# Product brief: hand-operated bench shear

## Who needs it and why
Small metal shops, farm workshops and maintenance crews cut sheet, flat bar and rod every day, often with no power at the bench. They want one hand-operated lever shear, fixed to the bench, for all three.

## What it must cut
- Mild steel with a shear strength up to 320 MPa.
- Sheet to 4 mm, flat bar to 70 x 6 mm, and round rod to 13 mm.
- At least 225 mm of sheet in one stroke.
- Sheets longer than one stroke, fed on between strokes.
- Rod must not damage the edges that cut sheet.
- Burr on sheet at most 0.3 mm.

## How it is used
- One standing person works it.
- Everyday work (3 mm sheet, any rod): at most 550 N at the grip.
- Heaviest work (4 mm sheet, 6 mm bar): at most 800 N, a person's weight. The handle must bear that load.
- The handle stays wherever it is let go, so that the jaw cannot fall shut during loading.
- At the end of the stroke, at least 75 mm stays free between the grip and the bench top, for the fingers.
- Stock from 1 to 15 mm high can be kept from tipping up. This is set by hand, and the setting stays.
- The blades come off with hand tools for sharpening.

## Size and mounting
- Bench space with the handle at rest: at most 550 x 200 mm.
- Height above the bench, anywhere in the stroke: at most 1,350 mm.
- Mass: at most 32 kg, so that two people can set it in place.
- Fixed with M12 bolts through the bench top.

## Environment
Indoor workshop, with oil, swarf and dust.

## Volume
2,000 a year.

## Design

## What the stock asks of the hand

Rod of 13 mm is cut in one bite: 133 mm² x 320 MPa is about 42 kN.

Sheet is cut a little at a time, so its force depends on the angle between the edges. The metal cracks before the blade is right through, so I take 250 MPa as the mean over the thickness. At 6 degrees, 4 mm sheet needs 250 x 4² / (2 x tan 6°) = 19 kN. In the same way 6 mm bar, cut nearer the pivot at about 6.1 degrees, needs up to 42 kN.

The hand gives 800 N, so the handle needs far more leverage than a plain lever has.

## Choosing the drive and the frame

| Choice | Option | At the brief's limits | Verdict |
|---|---|---|---|
| Drive | Handle fixed to the blade | 19 kN at 278 mm from the pivot needs a 6.6 m handle | Out: height limit 1,350 mm |
| | Pinion and toothed blade | 19 kN on a 12.5 mm wide, module 6 tooth: about 900 MPa | Out |
| | Crank and two links | 19 kN on a 15 mm pin in 12.5 mm plate: 101 MPa | Chosen |
| Frame | One flat plate | The cut sheet runs into the throat | Out: long sheets |
| | One 20 mm plate, bent sideways | At a 50 mm inside radius, the double bend is about 90 mm high, and the near half must dive under it | Out |
| | Two plates joined by a neck | The near half dives 25 mm plus its thickness | Chosen |
| Handle hold | Hook at the top | Holds in one position only | Out |
| | Friction at the pivots | Holds anywhere | Chosen |

## Crank, links and blade

The crank pin is 49.6 mm from the upper pivot, and the link bolt is 311 mm from the blade's pivot. The handle travels 112 degrees and the blade 15.2. The middle of the grip is 972 mm from the upper pivot. At mid-stroke the lever turns 6.2 times as fast as the blade, so the force ratio is 972 x 6.2 / 178 = 34 at mid-blade.

The blade's back meets the bracket's hub when open. When shut, the near link meets the bracket's front lip before crank and links come into line.

The upper edge is an arc of 1,700 mm radius. A straight edge between the same ends would meet the lower one at 2 degrees at the front, where 4 mm sheet would need 57 kN. The arc meets it at about 7 degrees there and about 6 at mid-blade.

The links are 8 x 30 mm and bowed by 14 mm to pass round the upper pivot. With 9.5 kN each, direct stress and bending add up to about 150 MPa.

## A way through for long sheets

The shelf of the neck lies 1.5 mm below the cutting edge, so the far half slides over it. A 22 degree ramp sends the near half underneath. Web and cheek lie on either side of the neck.

## Rod in its own hole

With the handle up, a 13.5 mm hole in the blade lines up with a hardened bush in the cheek. It is 61 mm from the pivot. The lowest ratio there is about 96, so 42 kN takes about 440 N.

The blade's pivot bolt then carries 42 x 250 / 311 = 34 kN. In its 18 mm shank, 6.25 mm from the middle of the blade, that is about 370 MPa in bending. It is made from bar with a yield of 750 MPa. The nut's preload and the notch at the shoulder come on top, so its fatigue life has still to be worked out.

## Keeping the handle up and the blades together

The handle bar weighs 3.0 kg and pulls with 16 N m when level. The torsion spring gives 2.2 N m at the lever when open and 7.4 when shut, which is not enough alone. A disc spring under each pivot's head therefore presses bracket and blade on the cheek with 5.4 and 8.3 kN. I estimate 17 N m of friction at the lever. The disc springs also take up side play.

The cheek's sliding face and the lower blade's seat are milled parallel after welding. A shim sets the blade gap to 0.2 mm.

## Handle joint

The 38 x 10 bar, with its rounded corners, sees 800 N x 854 mm / 2,340 mm³ = 292 MPa where it leaves the bracket. Its two M10 bolts are 28 mm apart. Alone they would take 25.3 kN each, about 440 MPa in shear, which is past yield for class 8.8. Two lips milled on the bracket take the moment instead.

## Stopping the stock from tipping

A screwed rod carries a disc, held 52 mm out from the cheek. I estimate that 6 mm bar pushes up with 1.8 kN. The disc is coned outside a 16 mm land, so the push stays within 8 mm of the axis and the thread sees about 300 MPa. At the disc's rim the same push would give over 900. A nylon-tipped screw drags on the rod and keeps the setting.

## Materials and processes

At 2,000 a year, laser cutting suits the plates, since each shape needs no die.

| Pieces | Material | Process | What it asks of the shape |
|---|---|---|---|
| Cheek, neck, web | S355 | Laser cut, the neck's passage milled, welded; sliding face and blade seat milled after | Stock to mill, room for the cutter |
| Feet; ledge | S235; S355 | Laser cut; sawn; welded | A bevel on the ledge for its weld |
| Bracket, links | S355 | Laser cut, milled, reamed | Thicker plate than the finished piece |
| Handle | S355 | Sawn flat bar, drilled | Stock section |
| Blades, rod bush | O1, 58 HRC | Cut or turned soft, hardened, ground | Grinding stock |
| Shim | DC01 | Laser cut | Stock thickness |
| Pivot bolts, link pin, link bolt | 42CrMo4, tempered | Turned | Thread reliefs, shoulders |
| Hold-down carrier | C45 | Turned from hexagon bar | Flats to drill on |
| Hold-down rod; disc | S355; S235 | Thread rolled; turned; welded together | Weldable steels |
| Torsion spring | Spring steel | Coiled | Room to wind tighter |
| Spring sleeve | S235 | Sawn tube | Stock section |
| Grip | NBR | Moulded round a core | Tread that leaves the mould |

Bought: lined bushes for both main pivots, disc springs, drag screw, blade screws, handle and spring bolts, nuts and washers.

## Order of assembly

1. Weld ledge and neck to the web, the cheek to the neck, and the feet to the web. Mill, drill and coat.
2. Press in the rod bush; fit shim and lower blade.
3. Mount upper blade and bracket with their bushes, disc springs and pivot bolts.
4. Fit the far link and link bolt, then spring and link pin together, the near link, and the spring's sleeve and bolt.
5. Fit the hold-down, its drag screw, the handle and the grip.

## Check against the brief

The model does not yet have three changes called for below: the ribs on the cheek, the steeper edge where bar is cut, and a handle set further back.

- **225 mm a stroke:** met; 268 mm of edge, and about 250 in 4 mm sheet, which cannot enter as deep.
- **Stock sizes:** the jaw and the 13.5 mm hole take them all; the forces follow below.
- **Long sheets:** not shown in thin sheet, which should bend past the neck; the 25 mm dive has to be tried in it. Missed in part in 3 and 4 mm, where the offcut must be pressed down. A shallower neck would ease this but weaken the frame at its weakest place, so the buyer must say before release whether pressing down will do.
- **Rod apart from the sheet edges:** met.
- **Burr 0.3 mm:** to be tested, and I expect to miss it in thick sheet. The open frame gives sideways; with 124 mm of neck behind the throat, I estimate that the gap at the front would change by more than 1 mm in 4 mm sheet. A cheek 10 mm thicker would add about 5 kg and break the mass limit. Instead, neck, cheek and web run 60 mm further back (5,200 mm² of section, 2.5 kg). If the give falls in proportion, more than 1 x 124 / 184 = 0.67 mm is left, against a set gap of 0.2. The cheek's outer face still needs ribs, of up to 1 kg; the neck has no room for any, with sheet above and below it. Straight ribs hardly resist twist, so the frame's twist has to be worked out before their shape is set. The shear can be released only once its burr has been tested.
- **550 N, everyday work:** met by calculation; 440 N for 13 mm rod and about 390 N for 3 mm sheet, before friction of about 17 N.
- **800 N, heaviest work:** missed in 6 mm bar, which needs up to 820 N before friction and 840 with it. In 4 mm sheet it is not yet shown: 710 N with that friction, but what the loaded pins add has to be worked out; a handle 130 mm shorter would need 820. An edge a sixth steeper where bar is cut would bring bar to 840 / 1.17 = about 720 N. But that takes a lower heel, which narrows the jaw and pushes the bar outward, so the edge's curve has to be worked out together with the jaw's opening and the 225 mm stroke. The force must be tested in bar and sheet before release.
- **Handle bears 800 N:** met by calculation in the cut, 292 MPa in the bar and an estimated 177 in the bracket's lips, against yields of 355 and 345; 307 MPa in the bar at the 840 N that 6 mm bar takes. The closed stop under this load is to be tested.
- **Handle stays put:** to be tested; 17 N m of friction against about 11 at most.
- **75 mm under the grip:** missed by about 1 mm under full load. 99 mm is free, and about 79 with the handle bent by 800 N, but its play in the lips takes up to 0.3 x 960 / 60 = 5 mm more. The crank pin's place on the bracket sets the handle back by 1.25 degrees; without that, 76 mm would be left before any bending. It must set it back further.
- **Stock 1 to 15 mm high held:** met, 0 to 27 mm. That the setting stays is to be tested.
- **Blades off with hand tools:** met; screws, bolts and nuts only.
- **Bench space:** met, about 521 x 151 mm of 550 x 200.
- **Height:** met, 1,292 mm at rest and 1,319 with the handle upright, of 1,350.
- **Mass:** about 30.8 kg as drawn, of 32. Not shown with the ribs: 30.8 + 1 = 31.8, and plate tolerance can add more than the 0.2 left. The ribs' mass must be worked out, and the shear is to be weighed.
- **M12 bolts:** met, four 14 mm holes at 460 x 120 mm.
- **One standing person:** open; the middle of the grip starts about 1,210 mm above the bench top, so the buyer must give the bench's height.
- **Oil, swarf and dust:** to be tested; NBR stands oil, but the pivots have no seals.

The neck is the weakest place. I estimate that a small zone at the end of the throat passes yield in 4 mm sheet cut at the front, and a larger one in 6 mm bar. The lasting set at the edges should be hundredths of a millimetre; a test must confirm it. Repeated cuts could also start a crack there, so the throat's life must be worked out before release, and its 12 mm radius or the neck enlarged if that falls short.

design.py (build123d, millimetres) builds the pieces and their assembly, and ends with product, the parts list, where each made piece names the folder of its shop programs. Its other words: bodies: what moves as one, the first standing still; joins: how the copies of a body hold; joints: a tree, each at 0 in the pose drawn; holds_by: the pair that keeps a setting, or hand, or load; stops: copies that meet at the end of a range; loops: pins that close a linkage; springs: their two ends; order: each copy with the way it comes from, and how far; show: about six seconds of the product at work; stands: false if it is held, hung or bolted down; mounted: what a wall, door or bench holds; yearly: how many are made in a year; spec: the ratings, loads, sizes and flows of such a product; tolerances: datums, sizes and fits that matter, by piece.

FILE: design.py
"""Bench lever shear with a 300 mm blade, for 4 mm sheet, 70 x 6 flat bar and 13 mm rod."""

from math import acos, asin, atan2, degrees, radians, tan

from build123d import *


# Places in the side view are (from the front, above the bench). Depths run from the cheek's sliding face.

# Frame: the cheek and the web are flat plates, welded to the two sides of the neck
BODY_L = 520
CHEEK_PLATE, NECK_T, WEB_T = 25, 20, 20
SKIM = 1.5  # milled off the cheek's sliding face after welding
SKIM_Z, SKIM_END, SKIM_R = 136, Vector(277, 140), 40  # the face mill keeps clear of the neck and the web
WEB_TOP, WEB_R = 98, 3
THROAT_END, THROAT_TOP, THROAT_R = 336, 128, 12
CREASE_Z, CHEEK_BOTTOM = 110, 88
NOSE_R = 20
CHEEK_CORNERS = [(BODY_L, 192, 15), (330, 278, 8)]  # rear and top corner, each with its radius
CHEEK_FRONT = [(61, 237, 15), (87.5, 151, 15)]
CRANK_PIVOT = Vector(55, 268)
BLADE_PIVOT = Vector(328, 165)
SPRING_POST = Vector(109, 266)
CARRIER_AT = Vector(197, 260.5)

# The neck is a wedge: the far half of a cut sheet slides over its shelf, and its ramp leads the near half under it
SHELF_Z, SHELF_R, SHELF_LEAD = 103.5, 8, 16  # lower than the cutting edge
WEDGE_X, WEDGE_LAND, RAMP_ANGLE = 318, 1.5, 22  # the ramp and the lower edge stand below the crease, on the web
NECK_BOTTOM, NECK_TOP = 80, 131
WING_T, WING_X, WING_TAPER = 6.5, 345, 8  # what is left of the neck above the shelf; from WING_X it thins toward the throat
WELD_STEP = 5  # the cheek's wedge stands so far behind the neck's

# Feet and ledge
FOOT_W, FOOT_T, FOOT_R = 60, 6, 1
FOOT_L = 150
FOOT_HOLE_D, FOOT_HOLES = 14, [Vector(0, -60), Vector(0, 60)]  # for M12 bench bolts
LEDGE_L, LEDGE_H = 230, 12
LEDGE_T = 8
LEDGE_BEVEL = 3  # takes the upper weld, under the blade

# Blades
BLADE_T, LOWER_T = 12.5, 9.5  # upper and lower blade
BLADE_GAP = 0.2
SHIM_T, SHIM_H = 0.5, 35
SEAT_R = 10  # corner of the milled seat in the web
LOWER_L, LOWER_H, EDGE_Z = 300, 45, 105
LOWER_BEVEL, UPPER_BEVEL = 4, 5  # relief angles behind the edges
SCREW_PITCH, SCREW_HOLE_D, SCREW_CSK_D = 100, 11, 20.4  # 90 degree countersinks for ISO 7046 M10

# Upper blade, about its pivot with its back level
BACK_H, TAIL_R = 33, 30
NOTCH_H = 2  # the bracket's hub lies in a notch of the back when the jaw is open
EYE_AT = Vector(-310, 21)
ROD_AT = Vector(-61, 0)
HEEL, TIP = Vector(-19.5, -68), Vector(-331, -32)  # the ends of the cutting edge
EDGE_R, TIP_R, HEEL_R = 1700, 9, 5
ROD_D = 13.5  # passes 13 mm rod
ROD_BUSH_D = 25
COLLAR_D, COLLAR_CSK_D = 30, 31  # the bush's 90 degree collar takes the thrust of the cut
ROD_GAP = 0.2  # the bush lies so far under the cheek's sliding face

# Pivots: the holes are H7, and play and interference lie on the shafts
PLAY, PRESS = 0.05, 0.06
JOURNAL_D, BLADE_JOURNAL_D = 20, 25
BUSH_WALL, BUSH_L = 1.5, 12  # wrapped bushes, ISO 3547
CRANK_SEAT_D, SEAT_D = 17, 18  # where the studs sit in the cheek
# A disc spring under each pivot's head presses bracket and blade on the cheek: no side play, and the handle stays where it is let go
DISC_SPRINGS = {JOURNAL_D: (40, 20.4, 2.25, 0.9), BLADE_JOURNAL_D: (50, 25.4, 3, 1.1)}  # DIN 2093 A: outside, bore, thickness, free cone
SQUEEZE = 0.55  # gives 5.4 kN on the bracket and 8.3 kN on the blade
PIVOT_HEAD_D, BLADE_HEAD_D, PIVOT_HEAD_H = 28, 35, 6
SOCKET_AF, SOCKET_L, PILOT_D, PILOT_L = 10, 6, 10.2, 9  # for a hexagon key in the round heads
PIN_D, PIN_AF, PIN_HEAD_H, BOLT_HEAD_H = 15, 19, 30, 8  # link pin and link bolt
STUD_THREAD, PIN_THREAD = (16, 2, 22, 13), (12, 1.75, 14, 9.4)  # size, pitch, length, diameter of the relief
RELIEF_W, LEAD_IN = 3, 0.3
CHAMFER, THREAD_CHAMFER = 0.5, 1.5

# Bracket and handle, about the crank pivot with the handle upright
BRACKET_T, BRACKET_PLATE = BLADE_T, 20  # the plate is milled down, all but two lips
BRACKET_W, BRACKET_TOP, BRACKET_R, HUB_R, EAR_R = 56, 118, 6, 20, 15
LIP_START, LIP_PLAY = 54, 0.3  # the lips take the handle's moment off its bolts
CRANK_PIN = Vector(-33.8, 36.27)  # its bearing sets the handle back, to keep the fingers clear of the bench
HANDLE_X, HANDLE_START, HANDLE_L = -10, 58, 990
HANDLE_W, HANDLE_R = 38, 2
HANDLE_T = 10
HANDLE_HOLES, HANDLE_HOLE_D, HANDLE_THREAD = (14, 42), 11, 10
STROKE = 112  # until the near link meets the bracket's front lip, short of dead centre

# Links
LINK_L, LINK_W, LINK_BOW = 69, 30, 14
LINK_T, LINK_PLATE, LINK_PLAY = 8, 10, 0.3  # faced to thickness

# Grip
GRIP_L, GRIP_WALL = 156, 2.5
GRIP_STRETCH = 0.6  # a side
GRIP_BEAD, GRIP_BEAD_L = 0.8, 7
TREAD_PITCH, TREAD_SIDE, TREAD_H, TREAD_COLUMNS, TREAD_ROWS = 6, 2.6, 0.5, 6, 23

# Torsion spring and its post
WIRE_D, WIRE_HOLE_D = 5, 5.5
COIL_R, COIL_PITCH, COIL_TURNS = 16, 5.4, 6
COIL_START, ANCHOR_R, ANCHOR_L = -45, 10, 12
LEG_L = 120
PRELOAD = 30  # degrees that the spring is wound up when the jaw is open
POST_THREAD = 16
SLEEVE_D, SLEEVE_WALL, SLEEVE_L = 24, 3.5, 48

# Hold-down
CARRIER_AF, HOLD_Y = 24, 52
HOLD_D, HOLD_PITCH = 10, 1.5
HOLD_L, HOLD_THREAD_L, HOLD_SHANK_D = 163, 48, 12
HOLD_LIFT = 17  # of the disc above the lower blade
DISC_D, DISC_T, DISC_HOLE_D, WELD_RECESS = 55, 8, 12.3, 1  # its knurled rim is the hand wheel
DISC_LAND_D, DISC_CROWN = 16, 5  # coned at so many degrees outside the land, so that the work pushes along the rod
DRAG_D, DRAG_L, DRAG_KEY, DRAG_TIP_D, DRAG_TIP_L = 8, 8, 4, 4, 2  # set screw whose nylon tip drags on the rod

# Bought fasteners: thread -> (nut across flats, nut height, washer bore, washer diameter, washer thickness, head height)
METRIC = {10: (16, 8.4, 10.5, 20, 2, 6.4), 12: (18, 10.8, 13, 24, 2.5, 7.5), 16: (24, 14.8, 17, 30, 3, 10)}
LOCK_D, LOCK_W, LOCK_T = 18.1, 3.5, 2.2  # DIN 127 B, M10
SCREW_D, SCREW_L, SCREW_HEAD_D, SCREW_HEAD_H = 10, 45, 18.3, 5  # ISO 7046, M10
HANDLE_BOLT_L, SPRING_BOLT_L = 25, 70

UP = (Align.CENTER, Align.CENTER, Align.MIN)
DOWN = (Align.CENTER, Align.CENTER, Align.MAX)


def polar(length, angle):
    return Vector(length, 0).rotate(Axis.Z, angle)


def bearing(vector):
    return degrees(atan2(vector.Y, vector.X)) % 360


def corner(a, b, opposite):
    """The angle between sides a and b of a triangle."""
    return degrees(acos((a**2 + b**2 - opposite**2) / (2 * a * b)))


def tangent(centre, radius, point, side):
    """Where a line from the point touches the circle; side is +1 or -1."""
    reach = Vector(point) - centre
    return centre + polar(radius, bearing(reach) + side * degrees(acos(radius / reach.length)))


def round_corners(sketch, corners):
    for x, y, radius in corners:
        fillet(sketch.vertices().sort_by_distance((x, y, 0))[0], radius)


# Depths and heights of the plates
CHEEK_T = CHEEK_PLATE - SKIM
LOWER_Y = BLADE_T + BLADE_GAP
SEAT_Y, WEB_Y = LOWER_Y + LOWER_T + SHIM_T, SKIM + NECK_T
PIN_L = BLADE_T + 2 * LINK_T + 4 * LINK_PLAY
PIN_Y = (BLADE_T + PIN_L) / 2
JOURNAL_L = {d: BLADE_T + thickness + cone - SQUEEZE for d, (_, _, thickness, cone) in DISC_SPRINGS.items()}
CARRIER_L = HOLD_Y + HOLD_D / 2 + DRAG_L
SEAT_Z = EDGE_Z - LOWER_H
LOWER_DROP, UPPER_DROP = LOWER_T * tan(radians(LOWER_BEVEL)), BLADE_T * tan(radians(UPPER_BEVEL))
LOWER_AT = Vector(LOWER_L / 2, SEAT_Z + LOWER_H / 2)
BLADE_HOLES = [Vector(i * SCREW_PITCH, 0) for i in (-1, 0, 1)]
SCREWS = [LOWER_AT + hole for hole in BLADE_HOLES]
ROD_BUSH_R, ROD_BUSH_L = (ROD_BUSH_D + PRESS) / 2, CHEEK_T - ROD_GAP
COLLAR = [(r, COLLAR_CSK_D / 2 - ROD_GAP - r) for r in (COLLAR_D / 2, ROD_BUSH_R)]  # its cone, as (radius, z)
EDGE_CENTRE = RadiusArc(HEEL, TIP, EDGE_R).edge().arc_center

# The linkage stands open, with the blade's back against the bracket's hub
SPAN = CRANK_PIVOT - BLADE_PIVOT
BLADE_TILT = bearing(SPAN) + degrees(asin((BACK_H - NOTCH_H + HUB_R) / SPAN.length)) - 180
LINK_BOLT = BLADE_PIVOT + EYE_AT.rotate(Axis.Z, BLADE_TILT)
ROD_BUSH = BLADE_PIVOT + ROD_AT.rotate(Axis.Z, BLADE_TILT)
REACH, CRANK = (LINK_BOLT - CRANK_PIVOT).length, CRANK_PIN.length
CRANK_ANGLE = bearing(LINK_BOLT - CRANK_PIVOT) - corner(CRANK, REACH, LINK_L)
LINK_PIN = CRANK_PIVOT + polar(CRANK, CRANK_ANGLE)
LEAN = CRANK_ANGLE - bearing(CRANK_PIN)

# With the jaw shut, the end of the bracket's front lip lies on the link's outer curve
LINK_CENTRE = SagittaArc((0, 0), (LINK_L, 0), -LINK_BOW).edge().arc_center
SHUT_SPAN = BLADE_PIVOT - CRANK_PIVOT - polar(CRANK, CRANK_ANGLE + STROKE)
SHUT_TURN = bearing(SHUT_SPAN) - corner(SHUT_SPAN.length, LINK_L, EYE_AT.length)
STOP_CENTRE, STOP_R = CRANK_PIN + LINK_CENTRE.rotate(Axis.Z, SHUT_TURN - LEAN - STROKE), LINK_CENTRE.length + LINK_W / 2

# The spring runs from its anchor hole, round the post and through the link pin
ANCHOR = Vector(COIL_R, -ANCHOR_R).rotate(Axis.Z, COIL_START)
WIRE_PLAY = (WIRE_HOLE_D - WIRE_D) / 2  # each leg bears on one side of its hole
ANCHOR_HOLE = SPRING_POST + ANCHOR - polar(WIRE_PLAY, COIL_START + 90)
COIL_END = bearing(tangent(Vector(), COIL_R - WIRE_PLAY, LINK_PIN - SPRING_POST, -1))
COIL_ANGLE = 360 * COIL_TURNS + COIL_END - COIL_START
LEG_Y = ANCHOR_R + COIL_PITCH * COIL_ANGLE / 360
LEG_WAY = polar(1, COIL_END + 90)
WIRE_HOLE_Z = LEG_Y - PIN_Y

# Holes as (place, diameter), and shanks as (diameter, length)
STUDS = {"crank pivot": (CRANK_PIVOT, CRANK_SEAT_D), "blade pivot": (BLADE_PIVOT, SEAT_D), "carrier": (CARRIER_AT, SEAT_D)}
CHEEK_HOLES = [*STUDS.values(), (SPRING_POST, POST_THREAD), (ANCHOR_HOLE, WIRE_HOLE_D)]
UPPER_HOLES = [(Vector(), BLADE_JOURNAL_D + 2 * BUSH_WALL), (ROD_AT, ROD_D), (EYE_AT, PIN_D)]
HUB_BORE = JOURNAL_D + 2 * BUSH_WALL
BRACKET_TAPS = [Vector(HANDLE_X, HANDLE_START + up) for up in HANDLE_HOLES]
LINK_EYES = [Vector(), Vector(LINK_L, 0)]
SEAT_L = CHEEK_T - 1
CARRIER_FITS = [(SEAT_D - PLAY, SEAT_L)]
PIVOT_FITS = [(JOURNAL_D - PLAY, JOURNAL_L[JOURNAL_D]), (CRANK_SEAT_D - PLAY, SEAT_L)]
BLADE_PIVOT_FITS = [(BLADE_JOURNAL_D - PLAY, JOURNAL_L[BLADE_JOURNAL_D]), *CARRIER_FITS]
PIN_FITS = [(PIN_D - PLAY, PIN_L)]


def cheek_outline(wedge_x=WEDGE_X + WELD_STEP, bottom=CHEEK_BOTTOM):
    top, chin = CHEEK_CORNERS[-1][:2], CHEEK_FRONT[0][:2]
    nose_top, nose_bottom = tangent(CRANK_PIVOT, NOSE_R, top, 1), tangent(CRANK_PIVOT, NOSE_R, chin, -1)
    ramp_top = SHELF_Z - WEDGE_LAND
    ramp_end = wedge_x + (ramp_top - bottom) / tan(radians(RAMP_ANGLE))
    with BuildSketch() as outline:
        with BuildLine():
            Polyline(nose_bottom, *[c[:2] for c in CHEEK_FRONT], (THROAT_END, THROAT_TOP), (THROAT_END, SHELF_Z), (wedge_x, SHELF_Z),
                     (wedge_x, ramp_top), (ramp_end, bottom), (BODY_L, bottom), *[c[:2] for c in CHEEK_CORNERS], nose_top)
            ThreePointArc(nose_top, CRANK_PIVOT - (NOSE_R, 0), nose_bottom)
        make_face()
        round_corners(outline, CHEEK_CORNERS + CHEEK_FRONT + [(THROAT_END, z, THROAT_R) for z in (SHELF_Z, THROAT_TOP)])
    return outline.sketch


def make_cheek():
    """The sliding face is z = 0."""
    outline = cheek_outline()
    with BuildPart() as cheek:
        extrude(outline, CHEEK_T, dir=(0, 0, 1))
        with BuildSketch():  # as rolled, where the neck is welded on
            with Locations((SKIM_END.X, 0)):
                Rectangle(BODY_L, SKIM_Z, align=Align.MIN)
            with Locations(SKIM_END):
                Circle(SKIM_R, mode=Mode.SUBTRACT)
            add(outline, mode=Mode.INTERSECT)
        extrude(amount=SKIM, dir=(0, 0, -1))
        with BuildSketch(Plane.YZ):
            Polygon((CREASE_Z, CHEEK_T), (CREASE_Z - CHEEK_PLATE, CHEEK_T), (CREASE_Z - CHEEK_PLATE, -SKIM), align=None)
        extrude(amount=BODY_L, mode=Mode.SUBTRACT)
        for place, d in CHEEK_HOLES:
            with Locations(place):
                Hole(d / 2)
        with Locations(Pos(ROD_BUSH) * Rot(180, 0, 0)):
            CounterSinkHole(ROD_BUSH_D / 2, COLLAR_CSK_D / 2, counter_sink_angle=90)
    return cheek.part


def neck_outline():
    """It shares the throat and the ramp with the cheek."""
    plate = cheek_outline(WEDGE_X, NECK_BOTTOM)
    with BuildSketch() as outline:
        with Locations((WEDGE_X, 0)):
            Rectangle(BODY_L, SHELF_Z, align=Align.MIN)
        with Locations((WEDGE_X + WELD_STEP, 0)):
            Rectangle(BODY_L, NECK_TOP, align=Align.MIN)
        add(plate, mode=Mode.INTERSECT)
    return outline.sketch


def make_neck():
    """The face on the web is z = 0."""
    outline, reach = neck_outline(), BODY_L - WING_X
    with BuildSketch(Plane.YZ.offset(WING_X)) as passage:
        with Locations((SHELF_Z, NECK_T - WING_T)):
            RectangleRounded(reach, reach, SHELF_R, align=(Align.MIN, Align.MAX))
    with BuildPart() as neck:
        extrude(outline, NECK_T, dir=(0, 0, 1))
        for way in ((1, 0, 0), (-1, 0, tan(radians(WING_TAPER)))):
            extrude(passage.sketch, reach, dir=Vector(way).normalized(), mode=Mode.SUBTRACT)
    return neck.part


def web_outline():
    with BuildSketch() as outline:
        Polygon((0, FOOT_T), (BODY_L, FOOT_T), (BODY_L, SHELF_Z), (WEDGE_X, SHELF_Z), (WEDGE_X - SHELF_LEAD, WEB_TOP), (0, WEB_TOP), align=None)
        round_corners(outline, [(0, WEB_TOP, WEB_R), (WEDGE_X - SHELF_LEAD, WEB_TOP, 2 * SHELF_LEAD)])
    return outline.sketch


def make_web():
    outline = web_outline()
    with BuildPart() as web:
        extrude(outline, WEB_T)
        with BuildSketch(Plane.XY.offset(WEB_T)):  # the lower blade's seat
            with Locations((-SEAT_R, SEAT_Z)):
                RectangleRounded(LOWER_L + 2 * SEAT_R, 2 * LOWER_H, SEAT_R, align=Align.MIN)
        extrude(amount=WEB_Y - SEAT_Y, mode=Mode.SUBTRACT)
        with Locations(*SCREWS):
            Hole(SCREW_HOLE_D / 2)
    return web.part


def foot_outline():
    with BuildSketch() as outline:
        RectangleRounded(FOOT_W, FOOT_L, FOOT_R)
    return outline.sketch


def make_foot():
    with BuildPart() as foot:
        extrude(foot_outline(), FOOT_T)
        with Locations(*FOOT_HOLES):
            Hole(FOOT_HOLE_D / 2)
    return foot.part


def make_ledge():
    with BuildPart() as ledge:
        Box(LEDGE_L, LEDGE_H, LEDGE_T, align=(Align.CENTER, Align.MAX, Align.MIN))
        chamfer(ledge.edges().filter_by(Axis.X).group_by(Axis.Z)[0].sort_by(Axis.Y)[-1], LEDGE_BEVEL)
    return ledge.part


def make_lower_blade():
    """The cutting face is z = LOWER_T."""
    with BuildPart() as blade:
        with BuildSketch(Plane.YZ):
            Polygon((-LOWER_H / 2, 0), (LOWER_H / 2 - LOWER_DROP, 0), (LOWER_H / 2, LOWER_T), (-LOWER_H / 2, LOWER_T), align=None)
        extrude(amount=LOWER_L / 2, both=True)
        with Locations((0, 0, LOWER_T)), Locations(*BLADE_HOLES):
            CounterSinkHole(SCREW_HOLE_D / 2, SCREW_CSK_D / 2, counter_sink_angle=90)
    return blade.part


def shim_outline():
    with BuildSketch() as outline:
        Rectangle(LOWER_L, SHIM_H)
    return outline.sketch


def make_shim():  # picked at assembly to set the blade gap
    with BuildPart() as shim:
        extrude(shim_outline(), SHIM_T)
        with Locations(*BLADE_HOLES):
            Hole(SCREW_HOLE_D / 2)
    return shim.part


def upper_blade_outline(edge_stock=0):
    heel, tip = HEEL - (0, edge_stock), TIP - (0, edge_stock)
    nose_r = BACK_H - EYE_AT.Y
    nose_top, nose_front = EYE_AT + (0, nose_r), tangent(EYE_AT, nose_r, tip, -1)
    tail = Vector(0, BACK_H - TAIL_R)
    heel_top = tail + polar(TAIL_R, -degrees(acos(HEEL.X / TAIL_R)))
    with BuildSketch() as outline:
        with BuildLine():
            Line(nose_top, (0, BACK_H))
            ThreePointArc((0, BACK_H), tail + (TAIL_R, 0), heel_top)
            Line(heel_top, heel)
            RadiusArc(heel, tip, EDGE_R)
            Line(tip, nose_front)
            RadiusArc(nose_front, nose_top, nose_r)
        make_face()
        round_corners(outline, [(TIP.X, TIP.Y, TIP_R), (heel_top.X, heel_top.Y, HEEL_R)])
        with Locations(SPAN.rotate(Axis.Z, -BLADE_TILT)):
            Circle(HUB_R, mode=Mode.SUBTRACT)
    return outline.sketch


def make_upper_blade():
    """The cutting face is z = 0; the other face slides on the cheek and cuts rod."""
    with BuildPart() as blade:
        extrude(upper_blade_outline(), BLADE_T, dir=(0, 0, 1))
        with Locations(EDGE_CENTRE):
            Cone(EDGE_R, EDGE_R - UPPER_DROP, BLADE_T, align=UP, mode=Mode.INTERSECT)
        for place, d in UPPER_HOLES:
            with Locations(place):
                Hole(d / 2)
    return blade.part


def bracket_outline():
    front, rear = HANDLE_X - BRACKET_W / 2, HANDLE_X + BRACKET_W / 2
    flank = bearing(CRANK_PIN) + degrees(acos((HUB_R - EAR_R) / CRANK))
    with BuildSketch() as outline:
        Polygon((rear, 0), (rear, BRACKET_TOP), (front, BRACKET_TOP), (front, CRANK_PIN.Y),
                CRANK_PIN + polar(EAR_R, flank), polar(HUB_R, flank), align=None)
        Circle(HUB_R)
        with Locations(CRANK_PIN):
            Circle(EAR_R)
        round_corners(outline, [(x, y, BRACKET_R) for x, y in ((rear, BRACKET_TOP), (front, BRACKET_TOP), (front, CRANK_PIN.Y + EAR_R))])
    return outline.sketch

def make_bracket():
    outline = bracket_outline()
    with BuildPart() as bracket:
        extrude(outline, BRACKET_T)
        with BuildSketch():  # the lips
            with Locations((HANDLE_X, LIP_START)):
                Rectangle(BRACKET_W, BRACKET_TOP, align=UP[1:])
                Rectangle(HANDLE_W + LIP_PLAY, BRACKET_TOP, align=UP[1:], mode=Mode.SUBTRACT)
            with Locations(STOP_CENTRE):
                Circle(STOP_R, mode=Mode.SUBTRACT)
            add(outline, mode=Mode.INTERSECT)
        extrude(amount=BRACKET_PLATE)
        Hole(HUB_BORE / 2)
        with Locations(CRANK_PIN):
            Hole(PIN_D / 2)
        with Locations(*BRACKET_TAPS):
            Hole(HANDLE_THREAD / 2)
    return bracket.part


def link_outline():
    with BuildSketch() as outline:
        with BuildLine() as spine:
            SagittaArc(*LINK_EYES, -LINK_BOW)
        SlotArc(spine.wire(), LINK_W)
    return outline.sketch


def make_link():
    with BuildPart() as link:
        extrude(link_outline(), LINK_T, dir=(0, 0, 1))
        with Locations(*LINK_EYES):
            Hole(PIN_D / 2)
    return link.part


def make_handle():
    with BuildPart() as handle:
        with BuildSketch(Plane.XZ):
            RectangleRounded(HANDLE_W, HANDLE_T, HANDLE_R)
        extrude(amount=-HANDLE_L)
        with Locations(*[(0, up) for up in HANDLE_HOLES]):
            Hole(HANDLE_HOLE_D / 2)
    return handle.part


def grip_bore():
    with BuildSketch() as bore:
        RectangleRounded(HANDLE_W - 2 * GRIP_STRETCH, HANDLE_T - 2 * GRIP_STRETCH, HANDLE_R)
    return bore.sketch

def make_grip():
    width, thickness, radius = HANDLE_W + 2 * GRIP_WALL, HANDLE_T + 2 * GRIP_WALL, HANDLE_R + GRIP_WALL
    with BuildPart() as stud:
        with BuildSketch():
            Rectangle(TREAD_SIDE, TREAD_SIDE, rotation=45)
        extrude(amount=TREAD_H, taper=45)
    with BuildPart() as grip:
        with BuildSketch(Plane.XZ):
            RectangleRounded(width, thickness, radius)
        extrude(amount=-GRIP_L)
        fillet(grip.faces().sort_by(Axis.Y)[-1].edges(), GRIP_WALL + 1)
        with BuildSketch(Plane.XZ):
            RectangleRounded(width + 2 * GRIP_BEAD, thickness + 2 * GRIP_BEAD, radius + GRIP_BEAD)
        extrude(amount=-GRIP_BEAD_L)
        fillet(grip.faces().sort_by(Axis.Y)[0].edges(), GRIP_BEAD)
        extrude(Plane.XZ * grip_bore(), GRIP_WALL - GRIP_L, mode=Mode.SUBTRACT)
        middle = (GRIP_L + GRIP_BEAD_L - GRIP_WALL) / 2
        tread = [place for less in (0, 1) for place in GridLocations(TREAD_PITCH, TREAD_PITCH, TREAD_COLUMNS - less, TREAD_ROWS - less)]
        with Locations(Pos(0, middle, thickness / 2), Pos(0, middle, -thickness / 2) * Rot(0, 180, 0)), Locations(*tread):
            add(stud.part)
    return grip.part


def end_edge(builder, end):
    return builder.edges().filter_by(GeomType.CIRCLE).group_by(Axis.Z)[end].sort_by(SortBy.RADIUS)[-1]


def shank(fits, thread):
    """Fitted steps, a relief and a thread, downward from z = 0."""
    size, _, length, relief_d = thread
    z = 0
    with BuildPart() as piece:
        for d, step in fits:
            with Locations((0, 0, z)):
                Cylinder(d / 2, step, align=DOWN)
            chamfer(end_edge(piece, 0), LEAD_IN)
            z -= step
        with Locations((0, 0, z)):
            Cylinder(relief_d / 2, RELIEF_W, align=DOWN)
        with Locations((0, 0, z - RELIEF_W)):
            Cylinder(size / 2, length - RELIEF_W, align=DOWN)
        chamfer(end_edge(piece, 0), THREAD_CHAMFER)
    return piece.part


def make_pivot_bolt(head_d=PIVOT_HEAD_D, fits=PIVOT_FITS):
    with BuildPart() as bolt:
        Cylinder(head_d / 2, PIVOT_HEAD_H, align=UP)
        chamfer(end_edge(bolt, -1), CHAMFER)
        add(shank(fits, STUD_THREAD))
        with Locations((0, 0, PIVOT_HEAD_H)):
            Hole(PILOT_D / 2, PILOT_L)
        with BuildSketch(Plane.XY.offset(PIVOT_HEAD_H)):
            RegularPolygon(SOCKET_AF / 2, 6, major_radius=False)
        extrude(amount=-SOCKET_L, mode=Mode.SUBTRACT)
    return bolt.part


def make_blade_pivot_bolt():
    return make_pivot_bolt(BLADE_HEAD_D, BLADE_PIVOT_FITS)


def make_link_pin():
    with BuildPart() as pin:
        add(hexagon(PIN_AF, PIN_HEAD_H, both=False))
        add(shank(PIN_FITS, PIN_THREAD))
        with Locations(Plane.XZ.shift_origin((0, 0, WIRE_HOLE_Z))):
            Hole(WIRE_HOLE_D / 2)
    return pin.part


def make_link_bolt():
    with BuildPart() as bolt:
        add(hexagon(PIN_AF, BOLT_HEAD_H, both=False))
        add(shank(PIN_FITS, PIN_THREAD))
    return bolt.part


def make_carrier():
    with BuildPart() as carrier:
        add(hexagon(CARRIER_AF, CARRIER_L, both=False))
        add(shank(CARRIER_FITS, STUD_THREAD))
        with Locations(Plane.XZ.shift_origin((0, 0, HOLD_Y))):
            Hole(HOLD_D / 2)
        with Locations((0, 0, CARRIER_L)):
            Hole(DRAG_D / 2, CARRIER_L - HOLD_Y)
    return carrier.part


def make_rod_bush():
    """Its sharp cutting end is z = 0."""
    with BuildPart() as bush:
        with BuildSketch(Plane.XZ):
            Polygon((0, 0), (COLLAR_D / 2, 0), *COLLAR, (ROD_BUSH_R, ROD_BUSH_L), (0, ROD_BUSH_L), align=None)
        revolve(axis=Axis.Z)
        Hole(ROD_D / 2)
        chamfer(bush.edges().filter_by(GeomType.CIRCLE).group_by(Axis.Z)[-1], CHAMFER)
    return bush.part


def make_sleeve():
    with BuildPart() as sleeve:
        Cylinder(SLEEVE_D / 2, SLEEVE_L, align=UP)
        Hole(SLEEVE_D / 2 - SLEEVE_WALL)
    return sleeve.part


def make_spring():
    """About the post; the coil runs away from the cheek along -z."""
    start, end = polar(COIL_R, COIL_START) - (0, 0, ANCHOR_R), polar(COIL_R, COIL_END) - (0, 0, LEG_Y)
    coil = Pos(0, 0, -ANCHOR_R) * Rot(180, 0, -COIL_START) * Helix(COIL_PITCH, LEG_Y - ANCHOR_R, COIL_R, lefthand=True)
    with BuildPart() as spring:
        with BuildLine():
            Line(ANCHOR + (0, 0, ANCHOR_L), ANCHOR)
            TangentArc(ANCHOR, start, tangent=(0, 0, -1))
        with BuildSketch(Pos(ANCHOR + (0, 0, ANCHOR_L))):
            Circle(WIRE_D / 2)
        sweep()
        with BuildSketch(Plane(start, z_dir=polar(1, COIL_START + 90))):
            Circle(WIRE_D / 2)
        sweep(path=coil, is_frenet=True)
        with BuildSketch(Plane(end, z_dir=LEG_WAY)):
            Circle(WIRE_D / 2)
        extrude(amount=LEG_L)
    return spring.part


def make_hold_rod():
    with BuildPart() as rod:
        Cylinder(HOLD_D / 2, HOLD_L, align=UP)
        Cylinder(HOLD_SHANK_D / 2, HOLD_L - HOLD_THREAD_L, align=UP)
        chamfer([end_edge(rod, 0), end_edge(rod, -1)], CHAMFER)
    return rod.part


def crown(radius):
    return (radius - DISC_LAND_D / 2) * tan(radians(DISC_CROWN))


def make_hold_disc():
    with BuildPart() as disc:
        with BuildSketch(Plane.XZ):
            Polygon((0, 0), (DISC_LAND_D / 2, 0), (DISC_D / 2, crown(DISC_D / 2)), (DISC_D / 2, DISC_T), (0, DISC_T), align=None)
        revolve(axis=Axis.Z)
        Hole(DISC_HOLE_D / 2)
    return disc.part


def hexagon(flats, height, both=True):
    """A nut blank or bolt head, its corners turned off at 30 degrees."""
    rim = flats * 0.6
    drop = (rim - flats / 2) * tan(radians(30))
    with BuildPart() as head:
        with BuildSketch():
            RegularPolygon(flats / 2, 6, major_radius=False)
        extrude(amount=height)
        with BuildSketch(Plane.XZ):
            Polygon((0, 0), (flats / 2, 0), (rim, drop if both else 0), (rim, height - drop), (flats / 2, height), (0, height), align=None)
        revolve(axis=Axis.Z, mode=Mode.INTERSECT)
    return head.part


def make_nut(m):  # ISO 4032
    with BuildPart() as nut:
        add(hexagon(*METRIC[m][:2]))
        Hole(m / 2)
    return nut.part


def make_washer(m):  # ISO 7089
    bore, d, thickness = METRIC[m][2:5]
    with BuildPart() as washer:
        Cylinder(d / 2, thickness, align=UP)
        Hole(bore / 2)
    return washer.part


def make_hex_bolt(m, length):  # ISO 4017
    with BuildPart() as bolt:
        add(hexagon(METRIC[m][0], METRIC[m][5]))
        Cylinder(m / 2, length, align=DOWN)
        chamfer(end_edge(bolt, 0), 0.6)
    return bolt.part


def make_lock_washer():
    with BuildPart() as washer:
        Cylinder(LOCK_D / 2, LOCK_T, align=UP)
        Hole(LOCK_D / 2 - LOCK_W)
        with Locations(Location((LOCK_D / 2, 0, LOCK_T / 2), (30, 0, 0))):
            Box(LOCK_D / 2, 0.5, 4 * LOCK_T, mode=Mode.SUBTRACT)
    return washer.part


def make_bush(journal):
    with BuildPart() as bush:
        Cylinder(journal / 2 + BUSH_WALL, BUSH_L)
        Hole(journal / 2)
        chamfer(bush.edges().filter_by(GeomType.CIRCLE), LEAD_IN)
    return bush.part


def make_disc_spring(journal):
    """As fitted, with its outer edge on z = 0."""
    outside, bore, thickness, cone = DISC_SPRINGS[journal]
    rise = cone - SQUEEZE
    with BuildPart() as spring:
        with BuildSketch(Plane.XZ):
            Polygon((outside / 2, 0), (outside / 2, thickness), (bore / 2, rise + thickness), (bore / 2, rise), align=None)
        revolve(axis=Axis.Z)
    return spring.part


def make_drag_screw():
    """Its tip is z = 0."""
    with BuildPart() as screw:
        with Locations((0, 0, DRAG_L)):
            Cylinder(DRAG_D / 2, DRAG_L - DRAG_TIP_L, align=DOWN)
        chamfer(screw.edges().filter_by(GeomType.CIRCLE), CHAMFER)
        Cylinder(DRAG_TIP_D / 2, DRAG_TIP_L, align=UP)
        with BuildSketch(Plane.XY.offset(DRAG_L)):
            RegularPolygon(DRAG_KEY / 2, 6, major_radius=False)
        extrude(amount=-0.75 * DRAG_KEY, mode=Mode.SUBTRACT)
    return screw.part


def make_blade_screw():
    r, head_r = SCREW_D / 2, SCREW_HEAD_D / 2
    rim = SCREW_HEAD_H - (head_r - r)
    with BuildPart() as screw:
        with BuildSketch(Plane.XZ):
            Polygon((0, 0), (0, -SCREW_L), (r - 1, -SCREW_L), (r, 1 - SCREW_L), (r, -SCREW_HEAD_H), (head_r, -rim), (head_r, 0), align=None)
        revolve(axis=Axis.Z)
        for turn in (45, 135):  # cross recess no. 4
            with BuildSketch(Plane.XZ.rotated((0, 0, turn))):
                Polygon((-5, 0), (-1.5, -5), (1.5, -5), (5, 0), align=None)
            extrude(amount=0.9, both=True, mode=Mode.SUBTRACT)
    return screw.part


def near(place, y, turn=0):
    """At a place of the side view and a depth, with the piece's z toward the near side."""
    return Pos(place.X, y, place.Y) * Rot(90, 0, 0) * Rot(0, 0, turn)


def far(place, y, turn=0):
    return near(place, y, turn) * Rot(180, 0, 0)


def point(place, y=0):
    return [place.X, y, place.Y]


if __name__ == "__main__":
    foot, link = make_foot(), make_link()
    blade_screw, handle_bolt, lock_washer = make_blade_screw(), make_hex_bolt(HANDLE_THREAD, HANDLE_BOLT_L), make_lock_washer()
    nut = {m: make_nut(m) for m in METRIC}
    washer = {m: make_washer(m) for m in (10, 16)}
    thin, thick = METRIC[10][4], METRIC[16][4]
    link_turn = bearing(LINK_BOLT - LINK_PIN)
    handle = near(CRANK_PIVOT, 0, LEAN) * Pos(HANDLE_X, HANDLE_START, HANDLE_T / 2)
    handle_seats = [handle * Pos(0, up, HANDLE_T / 2) for up in HANDLE_HOLES]
    screw_sunk = (SCREW_CSK_D - SCREW_D) / 2 - SCREW_HEAD_H
    disc = Pos(CARRIER_AT.X, HOLD_Y, EDGE_Z + HOLD_LIFT)

    assembly = Compound(children=[
        near(Vector(), WEB_Y + WEB_T) * make_web(),  # Web-1
        near(Vector(), WEB_Y) * make_neck(),  # Neck-1
        near(Vector(), 0) * make_cheek(),  # Cheek-1
        *[Pos(x, WEB_Y + WEB_T / 2, 0) * foot for x in (FOOT_W / 2, BODY_L - FOOT_W / 2)],  # Foot
        near(Vector(LOWER_L / 2, SEAT_Z), WEB_Y) * make_ledge(),  # Ledge-1
        near(ROD_BUSH, -ROD_GAP) * make_rod_bush(),  # Rod bush-1
        near(LOWER_AT, SEAT_Y) * make_shim(),  # Shim-1
        near(LOWER_AT, SEAT_Y - SHIM_T) * make_lower_blade(),  # Lower blade-1
        *[near(at, LOWER_Y + screw_sunk) * blade_screw for at in SCREWS],  # Blade screw
        *[far(at, WEB_Y + WEB_T) * washer[10] for at in SCREWS],  # Washer M10
        *[far(at, WEB_Y + WEB_T + thin) * nut[10] for at in SCREWS],  # Nut M10
        near(BLADE_PIVOT, BLADE_T, BLADE_TILT) * make_upper_blade(),  # Upper blade-1
        near(BLADE_PIVOT, BLADE_T / 2) * make_bush(BLADE_JOURNAL_D),  # Blade bush-1
        far(BLADE_PIVOT, BLADE_T) * make_disc_spring(BLADE_JOURNAL_D),  # Blade disc spring-1
        far(BLADE_PIVOT, JOURNAL_L[BLADE_JOURNAL_D]) * make_blade_pivot_bolt(),  # Blade pivot bolt-1
        near(CRANK_PIVOT, BRACKET_T, LEAN) * make_bracket(),  # Bracket-1
        near(CRANK_PIVOT, BRACKET_T / 2) * make_bush(JOURNAL_D),  # Pivot bush-1
        far(CRANK_PIVOT, BRACKET_T) * make_disc_spring(JOURNAL_D),  # Pivot disc spring-1
        far(CRANK_PIVOT, JOURNAL_L[JOURNAL_D]) * make_pivot_bolt(),  # Pivot bolt-1
        far(CARRIER_AT, 0) * make_carrier(),  # Hold-down carrier-1
        far(CARRIER_AT, CARRIER_L - DRAG_L) * make_drag_screw(),  # Drag screw-1
        *[near(at, -CHEEK_T) * washer[16] for at, _ in STUDS.values()],  # Washer M16
        *[near(at, -CHEEK_T - thick) * nut[16] for at, _ in STUDS.values()],  # Nut M16
        near(LINK_PIN, -LINK_PLAY, link_turn) * link,  # Link-1
        near(LINK_PIN, PIN_Y - LINK_PLAY, link_turn) * link,  # Link-2
        far(LINK_PIN, PIN_Y, COIL_END) * make_link_pin(),  # Link pin-1
        far(LINK_BOLT, PIN_Y) * make_link_bolt(),  # Link bolt-1
        *[near(at, PIN_Y - PIN_L) * nut[12] for at in (LINK_PIN, LINK_BOLT)],  # Nut M12
        near(SPRING_POST, 0) * make_spring(),  # Torsion spring-1
        far(SPRING_POST, 0) * make_sleeve(),  # Spring sleeve-1
        far(SPRING_POST, SLEEVE_L) * washer[16],  # Washer M16-4
        far(SPRING_POST, SLEEVE_L + thick) * make_hex_bolt(POST_THREAD, SPRING_BOLT_L),  # Spring bolt-1
        disc * make_hold_disc(),  # Hold-down disc-1
        disc * Pos(0, 0, WELD_RECESS) * make_hold_rod(),  # Hold-down rod-1
        handle * make_handle(),  # Handle-1
        handle * Pos(0, HANDLE_L + GRIP_WALL - GRIP_L) * make_grip(),  # Grip-1
        *[seat * washer[10] for seat in handle_seats],  # Washer M10
        *[seat * Pos(0, 0, thin) * lock_washer for seat in handle_seats],  # Lock washer
        *[seat * Pos(0, 0, thin + LOCK_T) * handle_bolt for seat in handle_seats],  # Handle bolt
    ])

BLUE, BLACK = "#22b2fc paint", "blackened steel"
NEAR, FAR, ABOVE, BELOW = [0, -1, 0], [0, 1, 0], [0, 0, 1], [0, 0, -1]
JOURNALS = {"Pivot": JOURNAL_D, "Blade": BLADE_JOURNAL_D}
ALONG_LEG = point(LEG_WAY)
ALONG_HANDLE = point(polar(1, LEAN + 90))
ROD_FORCE, SHEET_FORCE = 42000, 19000  # N, for 13 mm rod, and for 4 mm sheet where the edges meet at 6 degrees
HAND_FORCE = 800  # N, body weight, which the handle must bear; a whole stroke in 4 mm sheet takes 710
HOLD_FORCE = 1800  # N, with which 6 mm bar tips up against the disc
HOLD_RAISE = CARRIER_AT.Y - CARRIER_AF / 2 - (EDGE_Z + HOLD_LIFT + WELD_RECESS + HOLD_L - HOLD_THREAD_L)  # until the shank meets the carrier
HOLD_DROP = EDGE_Z + HOLD_LIFT - WEB_TOP + crown(HOLD_Y - WEB_Y - WEB_T)  # until the disc meets the web
SHEET_T, HOLD_DEGREES = 4, 360 / HOLD_PITCH  # thickest sheet; turn of the hold-down for each mm


def thread(d, pitch, start, end, male=True):
    return {"male": male, "d": d, "pitch": pitch, "from": start, "to": end}


def bore(place, thickness):
    return {"at": place + (0, 0, thickness / 2), "size": "H7", "position": 0.2}


def face(at, place):
    return {"at": at, "place": place}


def stud(fits, seats_on_head=False):
    """Its fitted steps, and its first shoulder against the underside of the head."""
    radius, first = fits[0][0] / 2, fits[0][1]
    rounds = [{"at": [d / 2, 0, -start - length / 2], "size": "h7"} for (d, length), start in zip(fits, (0, first))]
    head, shoulder = [radius + 1, 0, 0], [radius - 1, 0, -first]
    seat, other = (head, shoulder) if seats_on_head else (shoulder, head)
    return {"general": "ISO 2768-mK", "datums": [seat], "features": [*rounds, face(other, 0.04)]}


def put(way, travel, *copies):
    return {"put": list(copies), "from": way, "travel": travel}


product = {
    "name": "Bench lever shear, 300 mm",
    "yearly": 2000,
    "pieces": {
        # The 42CrMo4 bar is bought quenched and tempered, with a yield of 750 MPa
        "Cheek": {"folder": "cheek", "material": "structural steel S355", "finish": BLUE},
        "Neck": {"folder": "neck", "material": "structural steel S355", "finish": BLUE},
        "Web": {"folder": "web", "material": "structural steel S355", "finish": BLUE},
        "Foot": {"folder": "foot", "material": "mild steel S235", "finish": BLUE},
        "Ledge": {"folder": "ledge", "material": "structural steel S355", "finish": BLUE},
        "Lower blade": {"folder": "lower_blade", "material": "tool steel O1", "finish": "steel"},
        "Upper blade": {"folder": "upper_blade", "material": "tool steel O1", "finish": "steel"},
        "Shim": {"folder": "shim", "material": "steel DC01", "finish": "steel"},
        "Rod bush": {"folder": "rod_bush", "material": "tool steel O1", "finish": BLACK},
        "Bracket": {"folder": "bracket", "material": "structural steel S355", "finish": BLUE},
        "Pivot bolt": {"folder": "pivot_bolt", "material": "alloy steel 42CrMo4", "finish": BLACK},
        "Blade pivot bolt": {"folder": "blade_pivot_bolt", "material": "alloy steel 42CrMo4", "finish": BLACK},
        "Link": {"folder": "link", "material": "structural steel S355", "finish": BLUE},
        "Link pin": {"folder": "link_pin", "material": "alloy steel 42CrMo4", "finish": BLACK},
        "Link bolt": {"folder": "link_bolt", "material": "alloy steel 42CrMo4", "finish": "zinc steel"},
        "Torsion spring": {"folder": "spring", "material": "spring steel", "finish": BLACK},
        "Spring sleeve": {"folder": "sleeve", "material": "mild steel S235", "finish": BLACK},
        "Hold-down carrier": {"folder": "carrier", "material": "steel C45", "finish": BLACK,
                              "threads": [thread(HOLD_D, HOLD_PITCH, [0, -CARRIER_AF / 2, HOLD_Y], [0, CARRIER_AF / 2, HOLD_Y], male=False),
                                          thread(DRAG_D, 1.25, [0, 0, CARRIER_L], [0, 0, CARRIER_L - DRAG_L], male=False)]},
        "Hold-down rod": {"folder": "hold_rod", "material": "structural steel S355", "finish": BLACK,
                          "threads": [thread(HOLD_D, HOLD_PITCH, [0, 0, HOLD_L], [0, 0, HOLD_L - HOLD_THREAD_L])]},
        "Hold-down disc": {"folder": "hold_disc", "material": "mild steel S235", "finish": BLACK},
        "Handle": {"folder": "handle", "material": "structural steel S355", "finish": BLUE},
        "Grip": {"folder": "grip", "material": "rubber NBR", "finish": "black rubber"},
        "Blade screw": {"bought": f"countersunk screw ISO 7046 M{SCREW_D} x {SCREW_L}, 8.8, cross recess", "material": "zinc steel", "finish": "zinc steel",
                        "threads": [thread(SCREW_D, 1.5, [0, 0, -SCREW_HEAD_H], [0, 0, -SCREW_L])]},
        "Handle bolt": {"bought": f"ISO4017 M{HANDLE_THREAD}x{HANDLE_BOLT_L}, class 8.8"},

        "Spring bolt": {"bought": f"ISO4017 M{POST_THREAD}x{SPRING_BOLT_L}, thread lock", "finish": BLACK},
        **{f"{name} bush": {"bought": f"wrapped composite bush {d} x {d + 2 * BUSH_WALL:g} x {BUSH_L}", "finish": "steel",
                            "material": "mild steel strip with sintered bronze and PTFE lining"} for name, d in JOURNALS.items()},
        **{f"{name} disc spring": {"bought": "disc spring DIN 2093 A, {} x {} x {}, free cone {}".format(*DISC_SPRINGS[d]),
                                   "material": "spring steel 51CrV4", "finish": BLACK} for name, d in JOURNALS.items()},
        "Drag screw": {"bought": f"set screw with nylon tip M{DRAG_D} x {DRAG_L}, socket {DRAG_KEY}", "material": "steel, 45H", "finish": BLACK,
                       "threads": [thread(DRAG_D, 1.25, [0, 0, DRAG_TIP_L], [0, 0, DRAG_L])]},
        "Lock washer": {"bought": "spring lock washer M10, DIN 127 B, 10.2 x 18.1 x 2.2", "material": "zinc steel", "finish": "zinc steel", "grams": 2.6},
        **{f"Washer M{m}": {"bought": f"ISO7089 M{m}"} for m in (10, 16)},
        **{f"Nut M{m}": {"bought": f"ISO4032 M{m}, thread lock"} for m in METRIC},
    },
    "bodies": {
        "frame": ["Web-1"],
        "lever": ["Bracket-1", "Pivot bush-1", "Handle-1", "Grip-1", "Handle bolt-1", "Handle bolt-2",
                  "Lock washer-1", "Lock washer-2", "Washer M10-4", "Washer M10-5"],
        "link pin": ["Link pin-1", "Nut M12-1"],
        "links": ["Link-1", "Link-2"],
        "link bolt": ["Link bolt-1", "Nut M12-2"],
        "blade": ["Upper blade-1", "Blade bush-1"],
        "hold-down": ["Hold-down rod-1", "Hold-down disc-1"],
    },
    "joins": [
        # The neck is MIG welded all round to both plates: fillets of 6 to 8, and in its flush seams a groove 8 deep, filled and dressed
        ["Neck-1", "Web-1", "weld"], ["Neck-1", "Cheek-1", "weld"],
        ["Foot-1", "Web-1", "weld"], ["Foot-2", "Web-1", "weld"],  # MIG fillets on both sides of the web
        ["Ledge-1", "Web-1", "weld"],  # a MIG fillet below; the bevel is filled, and the cut that mills the blade's seat levels it
        ["Hold-down disc-1", "Hold-down rod-1", "weld"],  # a fillet on top, and the recess under the disc filled and dressed flush
        ["Rod bush-1", "Cheek-1", "press"], ["Pivot bush-1", "Bracket-1", "press"], ["Blade bush-1", "Upper blade-1", "press"],
        ["Grip-1", "Handle-1", "press"],
    ],

    "joints": [
        {"name": "lever", "type": "hinge", "on": "frame", "moves": "lever", "at": point(CRANK_PIVOT), "axis": NEAR,
         "range": [0, STROKE], "holds_by": ["Pivot disc spring-1", "Bracket-1"]},
        # These four hinges only swing as far as the loop takes them, and the link pin follows the spring's leg
        {"name": "link pin", "type": "hinge", "on": "lever", "moves": "link pin", "at": point(LINK_PIN), "axis": NEAR},
        {"name": "links", "type": "hinge", "on": "link pin", "moves": "links", "at": point(LINK_PIN), "axis": NEAR},
        {"name": "link bolt", "type": "hinge", "on": "links", "moves": "link bolt", "at": point(LINK_BOLT), "axis": NEAR},
        {"name": "blade", "type": "hinge", "on": "frame", "moves": "blade", "at": point(BLADE_PIVOT), "axis": NEAR},
        {"name": "hold-down", "type": "screw", "on": "frame", "moves": "hold-down", "at": point(CARRIER_AT, HOLD_Y), "axis": BELOW,
         "pitch": HOLD_PITCH, "range": [-HOLD_RAISE * HOLD_DEGREES, HOLD_DROP * HOLD_DEGREES], "holds_by": ["Drag screw-1", "Hold-down rod-1"]},
    ],
    "loops": [{"between": ["blade", "link bolt"], "at": point(LINK_BOLT), "axis": NEAR}],
    "stops": [{"joint": "lever", "at": 0, "between": ["Upper blade-1", "Bracket-1"]},
              {"joint": "lever", "at": STROKE, "between": ["Link-1", "Bracket-1"]},
              {"joint": "hold-down", "at": -HOLD_RAISE * HOLD_DEGREES, "between": ["Hold-down rod-1", "Hold-down carrier-1"]},
              {"joint": "hold-down", "at": HOLD_DROP * HOLD_DEGREES, "between": ["Hold-down disc-1", "Web-1"]}],
    "springs": [{"copy": "Torsion spring-1", "from": ["frame", point(SPRING_POST + ANCHOR, -ANCHOR_L)],
                 "to": ["link pin", point(LINK_PIN + LEG_WAY * PIN_AF / 2, LEG_Y)]}],
    "order": [
        {"put": ["Web-1"]},
        put(NEAR, 60, "Ledge-1"),
        put(NEAR, 60, "Neck-1"),
        put(NEAR, 60, "Cheek-1"),
        put(BELOW, 20, "Foot-1", "Foot-2"),  # then both blade faces are milled, all holes are made, and the frame is coated
        put(FAR, 60, "Rod bush-1"),
        put(NEAR, 60, "Shim-1"),
        put(NEAR, 60, "Lower blade-1"),
        put(NEAR, 80, "Blade screw-1", "Blade screw-2", "Blade screw-3"),
        put(FAR, 30, "Washer M10-1", "Washer M10-2", "Washer M10-3"),
        put(FAR, 30, "Nut M10-1", "Nut M10-2", "Nut M10-3"),
        {"group": "blade", "steps": [{"put": ["Upper blade-1"]}, put(FAR, 30, "Blade bush-1")]},
        put(point(polar(1, 120)), 250, "@blade"),  # blade and bracket are greased on both faces
        {"group": "crank", "steps": [{"put": ["Bracket-1"]}, put(FAR, 30, "Pivot bush-1")]},
        put(FAR, 60, "@crank"),
        put(FAR, 60, "Pivot disc spring-1", "Blade disc spring-1"),
        put(FAR, 80, "Pivot bolt-1", "Blade pivot bolt-1"),
        put(NEAR, 30, "Washer M16-1", "Washer M16-2"),
        put(NEAR, 30, "Nut M16-1", "Nut M16-2"),  # to 60 and 120 N m, against a key in each head
        put(FAR, 50, "Link-2"),
        put(FAR, 70, "Link bolt-1"),  # both pins go in with MoS2 grease
        {"group": "spring", "steps": [{"put": ["Torsion spring-1"]}, put(ALONG_LEG, 60, "Link pin-1")]},
        put(FAR, 80, "@spring"),  # the spring is wound up by its preload as it goes in
        put(NEAR, 50, "Link-1"),
        put(NEAR, 30, "Nut M12-1", "Nut M12-2"),  # to 15 N m on the pins' shoulders, so that the links stay free
        put(FAR, 70, "Spring sleeve-1"),
        put(FAR, 30, "Washer M16-4"),
        put(FAR, 80, "Spring bolt-1"),
        {"group": "hold-down", "steps": [{"put": ["Hold-down rod-1"]}, put(BELOW, 20, "Hold-down disc-1"), put(ABOVE, 60, "Hold-down carrier-1")]},
        put(FAR, 100, "@hold-down"),
        put(NEAR, 30, "Washer M16-3"),
        put(NEAR, 30, "Nut M16-3"),  # to 120 N m, against a spanner on the carrier
        put(FAR, 30, "Drag screw-1"),
        put(NEAR, 50, "Handle-1"),
        put(NEAR, 30, "Washer M10-4", "Washer M10-5"),
        put(NEAR, 30, "Lock washer-1", "Lock washer-2"),
        put(NEAR, 50, "Handle bolt-1", "Handle bolt-2"),
        put(ALONG_HANDLE, 170, "Grip-1"),
    ],
    "show": [{"move": {"hold-down": (HOLD_LIFT - SHEET_T) * HOLD_DEGREES}, "seconds": 1.5},
             {"move": {"lever": STROKE}, "seconds": 2.5}, {"move": {"lever": 0}, "seconds": 2}],
    "tolerances": {
        "Cheek": {"general": "ISO 2768-mK", "datums": [(CRANK_PIVOT + BLADE_PIVOT) / 2, BLADE_PIVOT + (0, 0, CHEEK_T / 2), CRANK_PIVOT + (0, 0, CHEEK_T / 2)],
                  "features": [bore(at, CHEEK_T) for at in (ROD_BUSH, CRANK_PIVOT, BLADE_PIVOT, CARRIER_AT)]},
        # The seat is milled with the frame located on the cheek's sliding face, and lies parallel to that
        "Web": {"general": "ISO 2768-mK", "features": [face([SCREW_PITCH, LOWER_AT.Y, WEB_T + WEB_Y - SEAT_Y], 0.05)]},
        "Upper blade": {"general": "ISO 2768-mK", "datums": [[TIP.X / 2, 0, BLADE_T], [0, 0, BLADE_T / 2], EYE_AT + (0, 0, BLADE_T / 2)],
                        "features": [face([TIP.X / 2, 0, 0], 0.02), *[bore(at, BLADE_T) for at, _ in UPPER_HOLES]]},
        "Lower blade": {"general": "ISO 2768-mK", "datums": [[SCREW_PITCH / 2, 0, 0]], "features": [face([SCREW_PITCH / 2, 0, LOWER_T], 0.02)]},
        "Bracket": {"general": "ISO 2768-mK", "datums": [[0, CRANK_PIN.Y, BRACKET_T], [0, 0, BRACKET_T / 2], CRANK_PIN + (0, 0, BRACKET_T / 2)],
                    "features": [face([0, CRANK_PIN.Y, 0], 0.15), *[bore(at, BRACKET_T) for at in (Vector(), CRANK_PIN)]]},
        "Pivot bolt": stud(PIVOT_FITS), "Blade pivot bolt": stud(BLADE_PIVOT_FITS), "Hold-down carrier": stud(CARRIER_FITS, seats_on_head=True),
        "Link pin": stud(PIN_FITS), "Link bolt": stud(PIN_FITS),
        "Rod bush": {"general": "ISO 2768-mK", "features": [{"at": [ROD_BUSH_R, 0, ROD_BUSH_L / 2], "size": "js6"}]},
        "Link": {"general": "ISO 2768-mK", "features": [bore(at, LINK_T) for at in LINK_EYES]},
    },
    "spec": {
        "size": [BODY_L, FOOT_L, 1292], "grams": 30800,
        "work": [{"drive": "lever", "by": "arm", "out": "blade", "travel": 15, "newtons": ROD_FORCE * ROD_AT.length}],
        "loads": [{"joint": "lever", "newtons": HAND_FORCE},
                  {"on": "Lower blade-1", "newtons": SHEET_FORCE, "way": BELOW, "at": [LOWER_L / 2, LOWER_Y, EDGE_Z]},
                  {"on": "Cheek-1", "newtons": SHEET_FORCE, "way": ABOVE, "at": [LOWER_L / 2, 0, BLADE_PIVOT.Y]},
                  {"on": "Hold-down disc-1", "newtons": HOLD_FORCE, "way": ABOVE, "at": [CARRIER_AT.X, HOLD_Y + DISC_LAND_D / 2, EDGE_Z + HOLD_LIFT]}],
    },
    "stands": False,
    "mounted": ["Foot-1", "Foot-2"],
}
